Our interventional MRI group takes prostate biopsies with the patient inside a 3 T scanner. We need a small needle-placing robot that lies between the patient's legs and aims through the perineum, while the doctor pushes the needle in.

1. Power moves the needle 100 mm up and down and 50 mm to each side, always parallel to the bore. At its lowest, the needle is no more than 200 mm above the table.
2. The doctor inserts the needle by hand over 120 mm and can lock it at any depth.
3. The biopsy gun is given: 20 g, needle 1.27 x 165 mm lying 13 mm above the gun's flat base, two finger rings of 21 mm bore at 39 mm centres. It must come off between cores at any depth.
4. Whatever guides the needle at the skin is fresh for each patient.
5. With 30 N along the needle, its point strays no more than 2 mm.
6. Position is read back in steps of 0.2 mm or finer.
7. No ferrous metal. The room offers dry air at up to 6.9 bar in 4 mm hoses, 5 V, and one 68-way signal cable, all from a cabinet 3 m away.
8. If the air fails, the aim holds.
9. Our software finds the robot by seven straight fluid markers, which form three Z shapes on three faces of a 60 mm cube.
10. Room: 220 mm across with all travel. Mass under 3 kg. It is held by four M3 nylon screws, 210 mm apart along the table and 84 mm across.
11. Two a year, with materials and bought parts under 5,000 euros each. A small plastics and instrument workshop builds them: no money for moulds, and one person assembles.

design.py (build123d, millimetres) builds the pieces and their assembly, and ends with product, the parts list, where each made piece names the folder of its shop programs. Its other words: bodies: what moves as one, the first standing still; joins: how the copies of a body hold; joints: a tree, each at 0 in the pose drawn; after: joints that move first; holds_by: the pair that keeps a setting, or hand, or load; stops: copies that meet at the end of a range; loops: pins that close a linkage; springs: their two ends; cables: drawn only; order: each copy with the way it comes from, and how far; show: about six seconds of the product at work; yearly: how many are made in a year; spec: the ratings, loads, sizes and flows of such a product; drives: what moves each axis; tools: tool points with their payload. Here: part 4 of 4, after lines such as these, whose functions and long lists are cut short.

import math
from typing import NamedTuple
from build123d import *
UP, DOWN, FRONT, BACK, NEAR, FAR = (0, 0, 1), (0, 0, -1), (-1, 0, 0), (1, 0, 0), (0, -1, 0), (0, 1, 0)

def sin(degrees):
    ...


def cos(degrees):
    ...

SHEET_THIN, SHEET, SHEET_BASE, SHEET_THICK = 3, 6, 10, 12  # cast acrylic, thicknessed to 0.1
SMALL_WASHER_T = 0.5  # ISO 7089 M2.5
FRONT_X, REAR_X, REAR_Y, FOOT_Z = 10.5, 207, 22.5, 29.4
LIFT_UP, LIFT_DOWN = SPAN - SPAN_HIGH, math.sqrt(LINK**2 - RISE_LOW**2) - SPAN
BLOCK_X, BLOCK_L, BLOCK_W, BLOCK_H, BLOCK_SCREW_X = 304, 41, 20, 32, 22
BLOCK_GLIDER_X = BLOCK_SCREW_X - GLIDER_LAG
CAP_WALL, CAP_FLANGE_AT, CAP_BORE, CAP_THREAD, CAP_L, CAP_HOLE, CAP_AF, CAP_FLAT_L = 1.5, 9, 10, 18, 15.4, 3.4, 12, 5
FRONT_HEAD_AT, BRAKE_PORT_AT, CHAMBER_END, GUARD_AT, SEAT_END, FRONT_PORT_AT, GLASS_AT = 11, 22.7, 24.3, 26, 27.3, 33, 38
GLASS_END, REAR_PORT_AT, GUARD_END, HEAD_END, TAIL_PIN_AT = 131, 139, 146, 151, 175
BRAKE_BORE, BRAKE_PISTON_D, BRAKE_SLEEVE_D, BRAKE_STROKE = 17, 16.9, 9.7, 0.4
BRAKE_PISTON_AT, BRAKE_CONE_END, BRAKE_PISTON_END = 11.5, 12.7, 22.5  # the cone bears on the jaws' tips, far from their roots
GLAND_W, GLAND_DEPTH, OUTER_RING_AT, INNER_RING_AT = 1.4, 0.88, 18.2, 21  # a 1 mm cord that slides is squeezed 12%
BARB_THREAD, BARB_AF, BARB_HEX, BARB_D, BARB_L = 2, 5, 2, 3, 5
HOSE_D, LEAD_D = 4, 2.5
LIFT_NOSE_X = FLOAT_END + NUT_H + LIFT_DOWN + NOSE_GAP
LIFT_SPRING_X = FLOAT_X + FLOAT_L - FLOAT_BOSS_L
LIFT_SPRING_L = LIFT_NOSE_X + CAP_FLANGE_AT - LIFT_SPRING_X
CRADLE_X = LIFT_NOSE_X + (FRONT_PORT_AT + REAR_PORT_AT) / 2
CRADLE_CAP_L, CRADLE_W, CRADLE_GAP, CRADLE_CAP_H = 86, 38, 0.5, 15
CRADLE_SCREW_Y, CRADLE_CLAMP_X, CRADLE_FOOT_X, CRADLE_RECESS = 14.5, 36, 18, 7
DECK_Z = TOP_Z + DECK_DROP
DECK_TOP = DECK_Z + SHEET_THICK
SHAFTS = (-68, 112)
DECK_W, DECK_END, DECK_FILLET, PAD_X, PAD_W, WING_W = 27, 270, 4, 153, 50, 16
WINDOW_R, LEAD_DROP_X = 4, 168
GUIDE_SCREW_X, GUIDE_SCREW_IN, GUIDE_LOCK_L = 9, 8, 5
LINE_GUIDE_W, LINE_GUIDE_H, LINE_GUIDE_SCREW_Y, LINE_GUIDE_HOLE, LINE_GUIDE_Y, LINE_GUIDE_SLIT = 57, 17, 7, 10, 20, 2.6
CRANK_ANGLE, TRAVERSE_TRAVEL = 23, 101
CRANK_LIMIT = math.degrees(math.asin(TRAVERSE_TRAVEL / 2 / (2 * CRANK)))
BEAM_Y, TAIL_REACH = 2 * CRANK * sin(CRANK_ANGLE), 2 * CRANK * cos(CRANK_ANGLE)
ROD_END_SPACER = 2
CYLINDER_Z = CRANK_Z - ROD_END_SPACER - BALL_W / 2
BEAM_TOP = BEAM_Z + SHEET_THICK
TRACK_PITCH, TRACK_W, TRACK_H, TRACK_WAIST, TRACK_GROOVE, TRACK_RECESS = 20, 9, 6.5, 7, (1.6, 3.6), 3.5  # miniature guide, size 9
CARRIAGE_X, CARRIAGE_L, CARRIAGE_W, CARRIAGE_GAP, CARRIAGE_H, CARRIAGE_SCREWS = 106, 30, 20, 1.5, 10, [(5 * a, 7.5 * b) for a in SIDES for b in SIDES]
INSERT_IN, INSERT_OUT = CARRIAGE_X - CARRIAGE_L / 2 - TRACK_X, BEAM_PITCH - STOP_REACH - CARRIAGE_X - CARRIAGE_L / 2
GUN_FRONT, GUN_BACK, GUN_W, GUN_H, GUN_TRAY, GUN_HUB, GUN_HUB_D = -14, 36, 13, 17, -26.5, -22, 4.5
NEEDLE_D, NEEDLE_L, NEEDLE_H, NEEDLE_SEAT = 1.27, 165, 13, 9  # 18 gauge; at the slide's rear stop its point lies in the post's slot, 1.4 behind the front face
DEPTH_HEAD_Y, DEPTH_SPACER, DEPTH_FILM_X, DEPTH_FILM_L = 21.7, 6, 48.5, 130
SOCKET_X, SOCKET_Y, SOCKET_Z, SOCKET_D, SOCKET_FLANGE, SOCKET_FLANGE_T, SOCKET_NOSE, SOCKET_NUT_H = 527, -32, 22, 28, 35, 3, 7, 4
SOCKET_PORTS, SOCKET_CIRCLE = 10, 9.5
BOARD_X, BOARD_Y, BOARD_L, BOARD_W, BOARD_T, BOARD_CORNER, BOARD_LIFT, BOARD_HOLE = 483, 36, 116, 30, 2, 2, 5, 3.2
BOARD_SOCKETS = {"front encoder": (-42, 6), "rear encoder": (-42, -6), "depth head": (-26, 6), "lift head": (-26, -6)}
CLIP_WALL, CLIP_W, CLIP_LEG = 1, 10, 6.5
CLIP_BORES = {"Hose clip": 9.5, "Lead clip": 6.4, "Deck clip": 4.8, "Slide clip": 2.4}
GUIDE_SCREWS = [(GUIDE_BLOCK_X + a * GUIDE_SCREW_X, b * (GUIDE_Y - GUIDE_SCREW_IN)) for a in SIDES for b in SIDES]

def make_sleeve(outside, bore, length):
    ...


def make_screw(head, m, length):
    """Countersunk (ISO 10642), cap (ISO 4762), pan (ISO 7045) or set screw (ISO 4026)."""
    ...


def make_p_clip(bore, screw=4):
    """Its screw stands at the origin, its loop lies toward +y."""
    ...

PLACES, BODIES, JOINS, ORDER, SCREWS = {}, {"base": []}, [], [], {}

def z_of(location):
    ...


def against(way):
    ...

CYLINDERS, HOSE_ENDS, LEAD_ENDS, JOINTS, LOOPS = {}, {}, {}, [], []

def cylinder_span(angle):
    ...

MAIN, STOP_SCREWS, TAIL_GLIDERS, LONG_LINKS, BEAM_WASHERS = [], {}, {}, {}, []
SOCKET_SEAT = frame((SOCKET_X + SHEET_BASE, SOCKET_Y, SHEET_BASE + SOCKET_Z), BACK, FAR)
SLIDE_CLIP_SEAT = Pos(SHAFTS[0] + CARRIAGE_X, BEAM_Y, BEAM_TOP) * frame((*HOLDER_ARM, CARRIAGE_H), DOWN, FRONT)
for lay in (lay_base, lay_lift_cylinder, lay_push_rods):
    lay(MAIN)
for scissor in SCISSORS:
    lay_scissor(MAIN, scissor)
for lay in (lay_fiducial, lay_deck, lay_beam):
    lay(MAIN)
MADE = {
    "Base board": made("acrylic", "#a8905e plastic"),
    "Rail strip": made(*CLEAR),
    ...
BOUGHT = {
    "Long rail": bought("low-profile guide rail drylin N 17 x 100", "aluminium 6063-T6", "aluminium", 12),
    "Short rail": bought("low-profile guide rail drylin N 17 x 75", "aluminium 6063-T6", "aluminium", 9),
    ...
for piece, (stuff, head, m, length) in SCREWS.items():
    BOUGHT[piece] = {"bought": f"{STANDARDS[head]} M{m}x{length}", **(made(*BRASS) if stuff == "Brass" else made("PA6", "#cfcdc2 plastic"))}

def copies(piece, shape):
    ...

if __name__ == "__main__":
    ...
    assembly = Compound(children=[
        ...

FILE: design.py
        *copies("Hose clip", make_p_clip(CLIP_BORES["Hose clip"])),  # Hose clip
        *copies("Lead clip", make_p_clip(CLIP_BORES["Lead clip"])),  # Lead clip
        *copies("Deck clip", make_p_clip(CLIP_BORES["Deck clip"], 3)),  # Deck clip
        *copies("Slide clip", make_p_clip(CLIP_BORES["Slide clip"], 3)),  # Slide clip
        *copies("Washer M2.5", make_sleeve(6, 2.7, SMALL_WASHER_T)),  # Washer M2.5
        *copies("Spacer M3x2", make_sleeve(6, 3.2, ROD_END_SPACER)),  # Spacer M3x2
        *copies("Spacer M3x5", make_sleeve(6, 3.2, BOARD_LIFT)),  # Spacer M3x5
        *copies("Spacer M2.5x6", make_sleeve(5, 2.7, DEPTH_SPACER)),  # Spacer M2.5x6
        *copies("Brass countersunk screw M3x12", make_screw("sunk", 3, 12)),  # Brass countersunk screw M3x12
        *copies("Nylon pan screw M3x12", make_screw("pan", 3, 12)),  # Nylon pan screw M3x12
        *copies("Brass cap screw M3x12", make_screw("cap", 3, 12)),  # Brass cap screw M3x12
        *copies("Brass countersunk screw M3x8", make_screw("sunk", 3, 8)),  # Brass countersunk screw M3x8
        *copies("Brass pan screw M3x12", make_screw("pan", 3, 12)),  # Brass pan screw M3x12
        *copies("Nylon pan screw M2.5x16", make_screw("pan", 2.5, 16)),  # Nylon pan screw M2.5x16
        *copies("Brass cap screw M3x30", make_screw("cap", 3, 30)),  # Brass cap screw M3x30
        *copies("Brass countersunk screw M3x28", make_screw("sunk", 3, 28)),  # Brass countersunk screw M3x28
        *copies("Brass pan screw M3x16", make_screw("pan", 3, 16)),  # Brass pan screw M3x16
        *copies("Nylon pan screw M3x16", make_screw("pan", 3, 16)),  # Nylon pan screw M3x16
        *copies("Nylon pan screw M2.5x4", make_screw("pan", 2.5, 4)),  # Nylon pan screw M2.5x4
        *copies("Brass cap screw M3x20", make_screw("cap", 3, 20)),  # Brass cap screw M3x20
        *copies("Nylon pan screw M4x30", make_screw("pan", 4, 30)),  # Nylon pan screw M4x30
        *copies("Nylon pan screw M2.5x20", make_screw("pan", 2.5, 20)),  # Nylon pan screw M2.5x20
        *copies("Nylon cap screw M3x10", make_screw("cap", 3, 10)),  # Nylon cap screw M3x10
        *copies("Nylon pan screw M3x20", make_screw("pan", 3, 20)),  # Nylon pan screw M3x20
        *copies("Nylon pan screw M3x10", make_screw("pan", 3, 10)),  # Nylon pan screw M3x10
        *copies("Brass set screw M3x5", make_screw("set", 3, GUIDE_LOCK_L)),  # Brass set screw M3x5
        *copies("Brass set screw M3x6", make_screw("set", 3, 6)),  # Brass set screw M3x6
        *copies("Brass pan screw M3x20", make_screw("pan", 3, 20)),  # Brass pan screw M3x20
        *copies("Nylon pan screw M3x6", make_screw("pan", 3, 6)),  # Nylon pan screw M3x6
        *copies("Nylon pan screw M3x8", make_screw("pan", 3, 8)),  # Nylon pan screw M3x8
        *copies("Nylon pan screw M2.5x22", make_screw("pan", 2.5, 22)),  # Nylon pan screw M2.5x22
    ])


# ================================================================ Hoses and leads
def end(body, at, way=1):
    return [body, list(at.position), [way * v for v in z_of(at)]]


def socket_port(k):
    angle = 360 * k / SOCKET_PORTS
    return end("base", SOCKET_SEAT * Pos(SOCKET_CIRCLE * cos(angle), SOCKET_CIRCLE * sin(angle), -SHEET_BASE - SOCKET_NOSE - BARB_L), -1)


def bundle(side, k):
    """Where line k lies across and above the middle of its bundle: three hoses on side -1, four leads on side 1."""
    radius, angle = (1.8, 90 * k + 45) if side > 0 else (2.4, 120 * k + 30)
    return radius * cos(angle), radius * sin(angle)


def clip_way(side, k):
    """Through the clip on the cylinder's cap, heading forward."""
    (across, above), half = bundle(side, k), CLIP_BORES["Lead clip" if side > 0 else "Hose clip"] / 2
    y, z = side * (CRADLE_SCREW_Y + CLIP_LEG + half), FOOT_Z + CRADLE_GAP + CRADLE_CAP_H + CLIP_WALL + half
    return ["base", [CRADLE_X - CRADLE_CLAMP_X, y + across, z + above], list(FRONT)]


def deck_clip_way(side):
    (x, y), half = GUIDE_SCREWS[side > 0], CLIP_BORES["Deck clip"] / 2
    return ["deck", [x, y + side * (CLIP_LEG + half), DECK_TOP + CLIP_WALL + half], list(FRONT)]


def slide_clip_way():
    """Through the clip on the gun holder, which keeps the lead's pull off the read head."""
    half = CLIP_BORES["Slide clip"] / 2
    return ["needle slide", list((SLIDE_CLIP_SEAT * Pos(0, CLIP_LEG + half, CLIP_WALL + half)).position), list(FRONT)]


def service_loop(side, k):
    """From the clip on the base, in a bow that takes up the whole lift, to the guide on the deck's tail."""
    across, above = bundle(side, k)
    y, z = side * LINE_GUIDE_Y + across, DECK_Z + SHEET_THICK / 2 + above
    return [clip_way(side, k), ["base", [CRADLE_X - 61 + above, y + side * 6, 80], list(UP)], ["base", [CRADLE_X - 59 + above, y + side * 6, 118], list(UP)],
            ["base", [CRADLE_X - 93, y + side * 5, 152 + above], list(FRONT)], ["deck", [DECK_END + SHEET_THIN / 2, y, z], list(FRONT)]]


def hose(*through):
    return {"d": HOSE_D, "finish": "clear", "through": list(through)}


def lead(name, *through):
    x, y = BOARD_SOCKETS[name]
    body = {"lift head": "lift rod", "depth head": "needle slide"}.get(name, "deck")
    start = ["base", [BOARD_X + x, BOARD_Y + y, SHEET_BASE + BOARD_LIFT + BOARD_T + 6], [0.25, -0.1, 1]]
    return {"d": LEAD_D, "finish": "light grey plastic", "through": [start, *through, end(body, LEAD_ENDS[name], -1)]}


LINES = [
    hose(socket_port(1), ["base", [CRADLE_X + 14, -22, 55], [-1, 0.4, 0.2]], end("base", HOSE_ENDS["lift"][0], -1)),
    hose(socket_port(2), ["base", [CRADLE_X + 19, -42, 59], [-1, -0.1, 0.45]], ["base", [CRADLE_X - 4, -21, 64], [0, 1, -0.15]], end("base", HOSE_ENDS["lift"][1], -1)),
    hose(socket_port(7), ["base", [LIFT_NOSE_X + 43, -40, 27], list(FRONT)], end("base", HOSE_ENDS["lift"][2], -1)),
    hose(socket_port(5), *service_loop(-1, 1), ["deck", [215, -64, 112], list(FRONT)], ["deck", [130, -68, 112], list(FRONT)], end("cylinder", HOSE_ENDS["traverse"][0], -1)),
    hose(socket_port(4), *service_loop(-1, 2), ["deck", [205, -56, 108], list(FRONT)], end("cylinder", HOSE_ENDS["traverse"][1], -1)),
    hose(socket_port(3), *service_loop(-1, 0), ["deck", [200, -28, DECK_TOP + 4], list(FRONT)], deck_clip_way(-1), ["deck", [100, -24, DECK_TOP + 4], [-1, 0.2, 0]],
         ["deck", [42, -11, CYLINDER_Z], list(FRONT)], end("cylinder", HOSE_ENDS["traverse"][2], -1)),
    lead("front encoder", *service_loop(1, 1), ["deck", [200, 28, DECK_TOP + 2], list(FRONT)], deck_clip_way(1), ["deck", [5, 22, DECK_Z - 2], list(FRONT)]),
    lead("rear encoder", *service_loop(1, 0), ["deck", [195, 14, DECK_TOP + 9], [-1, -0.6, 0]], ["deck", [LEAD_DROP_X, 0, DECK_TOP - 6], [-0.4, 0, -1]]),
    lead("depth head", *service_loop(1, 2), ["deck", [246, 32, DECK_TOP + 22], [-0.3, 0.3, 1]], ["deck", [200, 56, BEAM_TOP + 40], [-1, 0.4, 0.2]], slide_clip_way(),
         ["needle slide", [42, 94, BEAM_TOP + 8], list(FRONT)], ["needle slide", [33, 96, BEAM_TOP - 1], list(DOWN)], ["needle slide", [44, 96, BEAM_TOP - 10], [1, 0, 0.2]]),
    lead("lift head", clip_way(1, 3), ["base", [CRADLE_X - 67, 14, 72], [-1, -0.6, 1.6]], ["lift rod", [358, -8, 112], [-1, -0.7, 0]]),
]
BRAKES = [{"name": f"{axis} brake", "type": "slide", "on": on, "moves": f"{axis} brake", "at": list((CYLINDERS[axis]["at"] * Pos(0, 0, OUTER_RING_AT)).position),
           "axis": list(against(z_of(CYLINDERS[axis]["at"]))), "range": [0, BRAKE_STROKE]} for axis, on in (("lift", "base"), ("traverse", "cylinder"))]
FLOWS = [{"of": "air", "bar": 6.9, "in": list((mouth * Pos(0, 0, -1)).position), "out": list((unit["at"] * Pos(*chamber)).position), "bore": 1}
         for axis, unit in CYLINDERS.items() for mouth, chamber in zip(HOSE_ENDS[axis], ((3, 0, GLASS_AT + 3), (0, 0, GLASS_END), (5, 0, CHAMBER_END - 1)))]
TRAVERSE_RANGE = [cylinder_span(limit) - cylinder_span(CRANK_ANGLE) for limit in (CRANK_LIMIT, -CRANK_LIMIT)]
TRAVERSE_MIDDLE = cylinder_span(0) - cylinder_span(CRANK_ANGLE)
NEEDLE_TIP = [SHAFTS[0] + CARRIAGE_X + GUN_HUB + NEEDLE_SEAT - NEEDLE_L, BEAM_Y, BEAM_TOP + CARRIAGE_H + SHEET + NEEDLE_H]

product = {
    "name": "MRI-compatible prostate needle robot",
    "yearly": 2,
    "pieces": {**{name: {"folder": name.lower().replace(" ", "_"), **entry} for name, entry in MADE.items()}, **BOUGHT},
    "bodies": BODIES,
    "joins": JOINS,
    "joints": [
        # Both driven axes are given at the piston rod: 52 mm of rod lifts the needle 100 mm, and 42 mm moves it 50 mm to each side.
        # The deck's weight asks 46 N at the bottom stop, 22 N as drawn and 4 N at the top; the lift spring gives 41, 34 and 2 N there.
        # With the friction of pins and gliders (0.2) the cylinder pushes 28 N at most (4.1 bar), off the bottom stop, and pulls 23 N at most to lower the deck.
        {"name": "lift", "type": "slide", "on": "base", "moves": "lift rod", "at": [BLOCK_X + BLOCK_GLIDER_X, 0, FOOT_Z], "axis": list(FRONT), "range": [-LIFT_DOWN, LIFT_UP],
         "after": {"lift brake": BRAKE_STROKE}},
        *JOINTS,
        {"name": "traverse", "type": "slide", "on": "cylinder", "moves": "traverse rod", "at": list((CYLINDERS["traverse"]["at"] * Pos(0, 0, SEAT_END)).position),
         "axis": list(against(z_of(CYLINDERS["traverse"]["at"]))), "range": TRAVERSE_RANGE, "after": {"traverse brake": BRAKE_STROKE}},
        {"name": "insertion", "type": "slide", "on": "beam", "moves": "needle slide", "at": [SHAFTS[0] + CARRIAGE_X, BEAM_Y, BEAM_TOP + TRACK_H], "axis": list(FRONT),
         "range": [-INSERT_OUT, INSERT_IN], "holds_by": ["Thumb screw-1", "Needle rail-1"]},
        *BRAKES,
    ],
    "loops": LOOPS,
    "stops": [
        {"joint": "lift", "at": LIFT_UP, "between": ["Front slide foot-1", "Fixed foot-1"]},
        {"joint": "lift", "at": -LIFT_DOWN, "between": ["Long glider-1", STOP_SCREWS["front rail"]]},
        *[{"joint": "traverse", "at": limit, "between": [TAIL_GLIDERS["front"], STOP_SCREWS["front"]]} for limit in TRAVERSE_RANGE],
        *[{"joint": "insertion", "at": limit, "between": ["Needle carriage-1", stop]} for limit, stop in ((INSERT_IN, STOP_SCREWS["needle rail"]), (-INSERT_OUT, BEAM_WASHERS[-1]))],
        *[{"joint": f"{axis} brake", "at": limit, "between": [unit["brake_piston"], unit[other]]} for axis, unit in CYLINDERS.items() for limit, other in ((0, "collet"), (BRAKE_STROKE, "cap"))],
    ],
    "springs": [
        *[{"copy": CYLINDERS[axis]["spring"], "from": [on, list((CYLINDERS[axis]["at"] * Pos(0, 0, CAP_WALL)).position)],
           "to": [f"{axis} brake", list((CYLINDERS[axis]["at"] * Pos(0, 0, BRAKE_PISTON_AT)).position)]} for axis, on in (("lift", "base"), ("traverse", "cylinder"))],
        {"copy": "Lift spring-1", "from": ["lift rod", [LIFT_SPRING_X, 0, FOOT_Z]], "to": ["base", [LIFT_SPRING_X + LIFT_SPRING_L, 0, FOOT_Z]]},
    ],
    "drives": [{"joint": axis, "by": [unit["glass"], unit["piston"]], "rated": 46.8, "peak": 46.8, "speed": 25, "brake": True} for axis, unit in CYLINDERS.items()],
    "tools": [{"on": "Needle-1", "at": NEEDLE_TIP, "payload_kg": 0.02}],
    # The controller stands 3 m away in its own shielded box, with the valves, the pressure sensors and the stop button.
    # Air, 6.9 bar at most, by the ten-port socket: one servo valve and hose to each end of each cylinder, and one brake valve and hose to each brake.
    # The stop vents both brake hoses, so that the springs lock the rods, and then the four chambers.
    # 5 V, 0.25 A from the controller, on six pairs of the 68-way socket J1 of the encoder board: front and rear crank encoders on J2 and J3 (60 mA each, differential),
    # depth head on J4 and lift head on J5 (30 mA each), whose channels the line driver U1 sends on as pairs.
    "cables": LINES,
    "order": ORDER + MAIN,
    "show": [
        {"move": {"insertion": -INSERT_OUT, "lift brake": BRAKE_STROKE, "traverse brake": BRAKE_STROKE}, "seconds": 0.6},
        {"move": {"lift": -6, "traverse": TRAVERSE_RANGE[1]}, "seconds": 1.6},
        {"move": {"lift": 28, "traverse": TRAVERSE_MIDDLE}, "seconds": 1.6},
        {"move": {"lift brake": 0, "traverse brake": 0}, "seconds": 0.2},
        {"move": {"insertion": INSERT_IN}, "seconds": 1.2},
        {"move": {"insertion": 0}, "seconds": 0.8},
    ],
    "spec": {"grams": 2000,
             "volts": 5, "loads": [{"on": "Gun body-1", "newtons": 30, "way": list(FRONT)}], "flows": FLOWS},
}
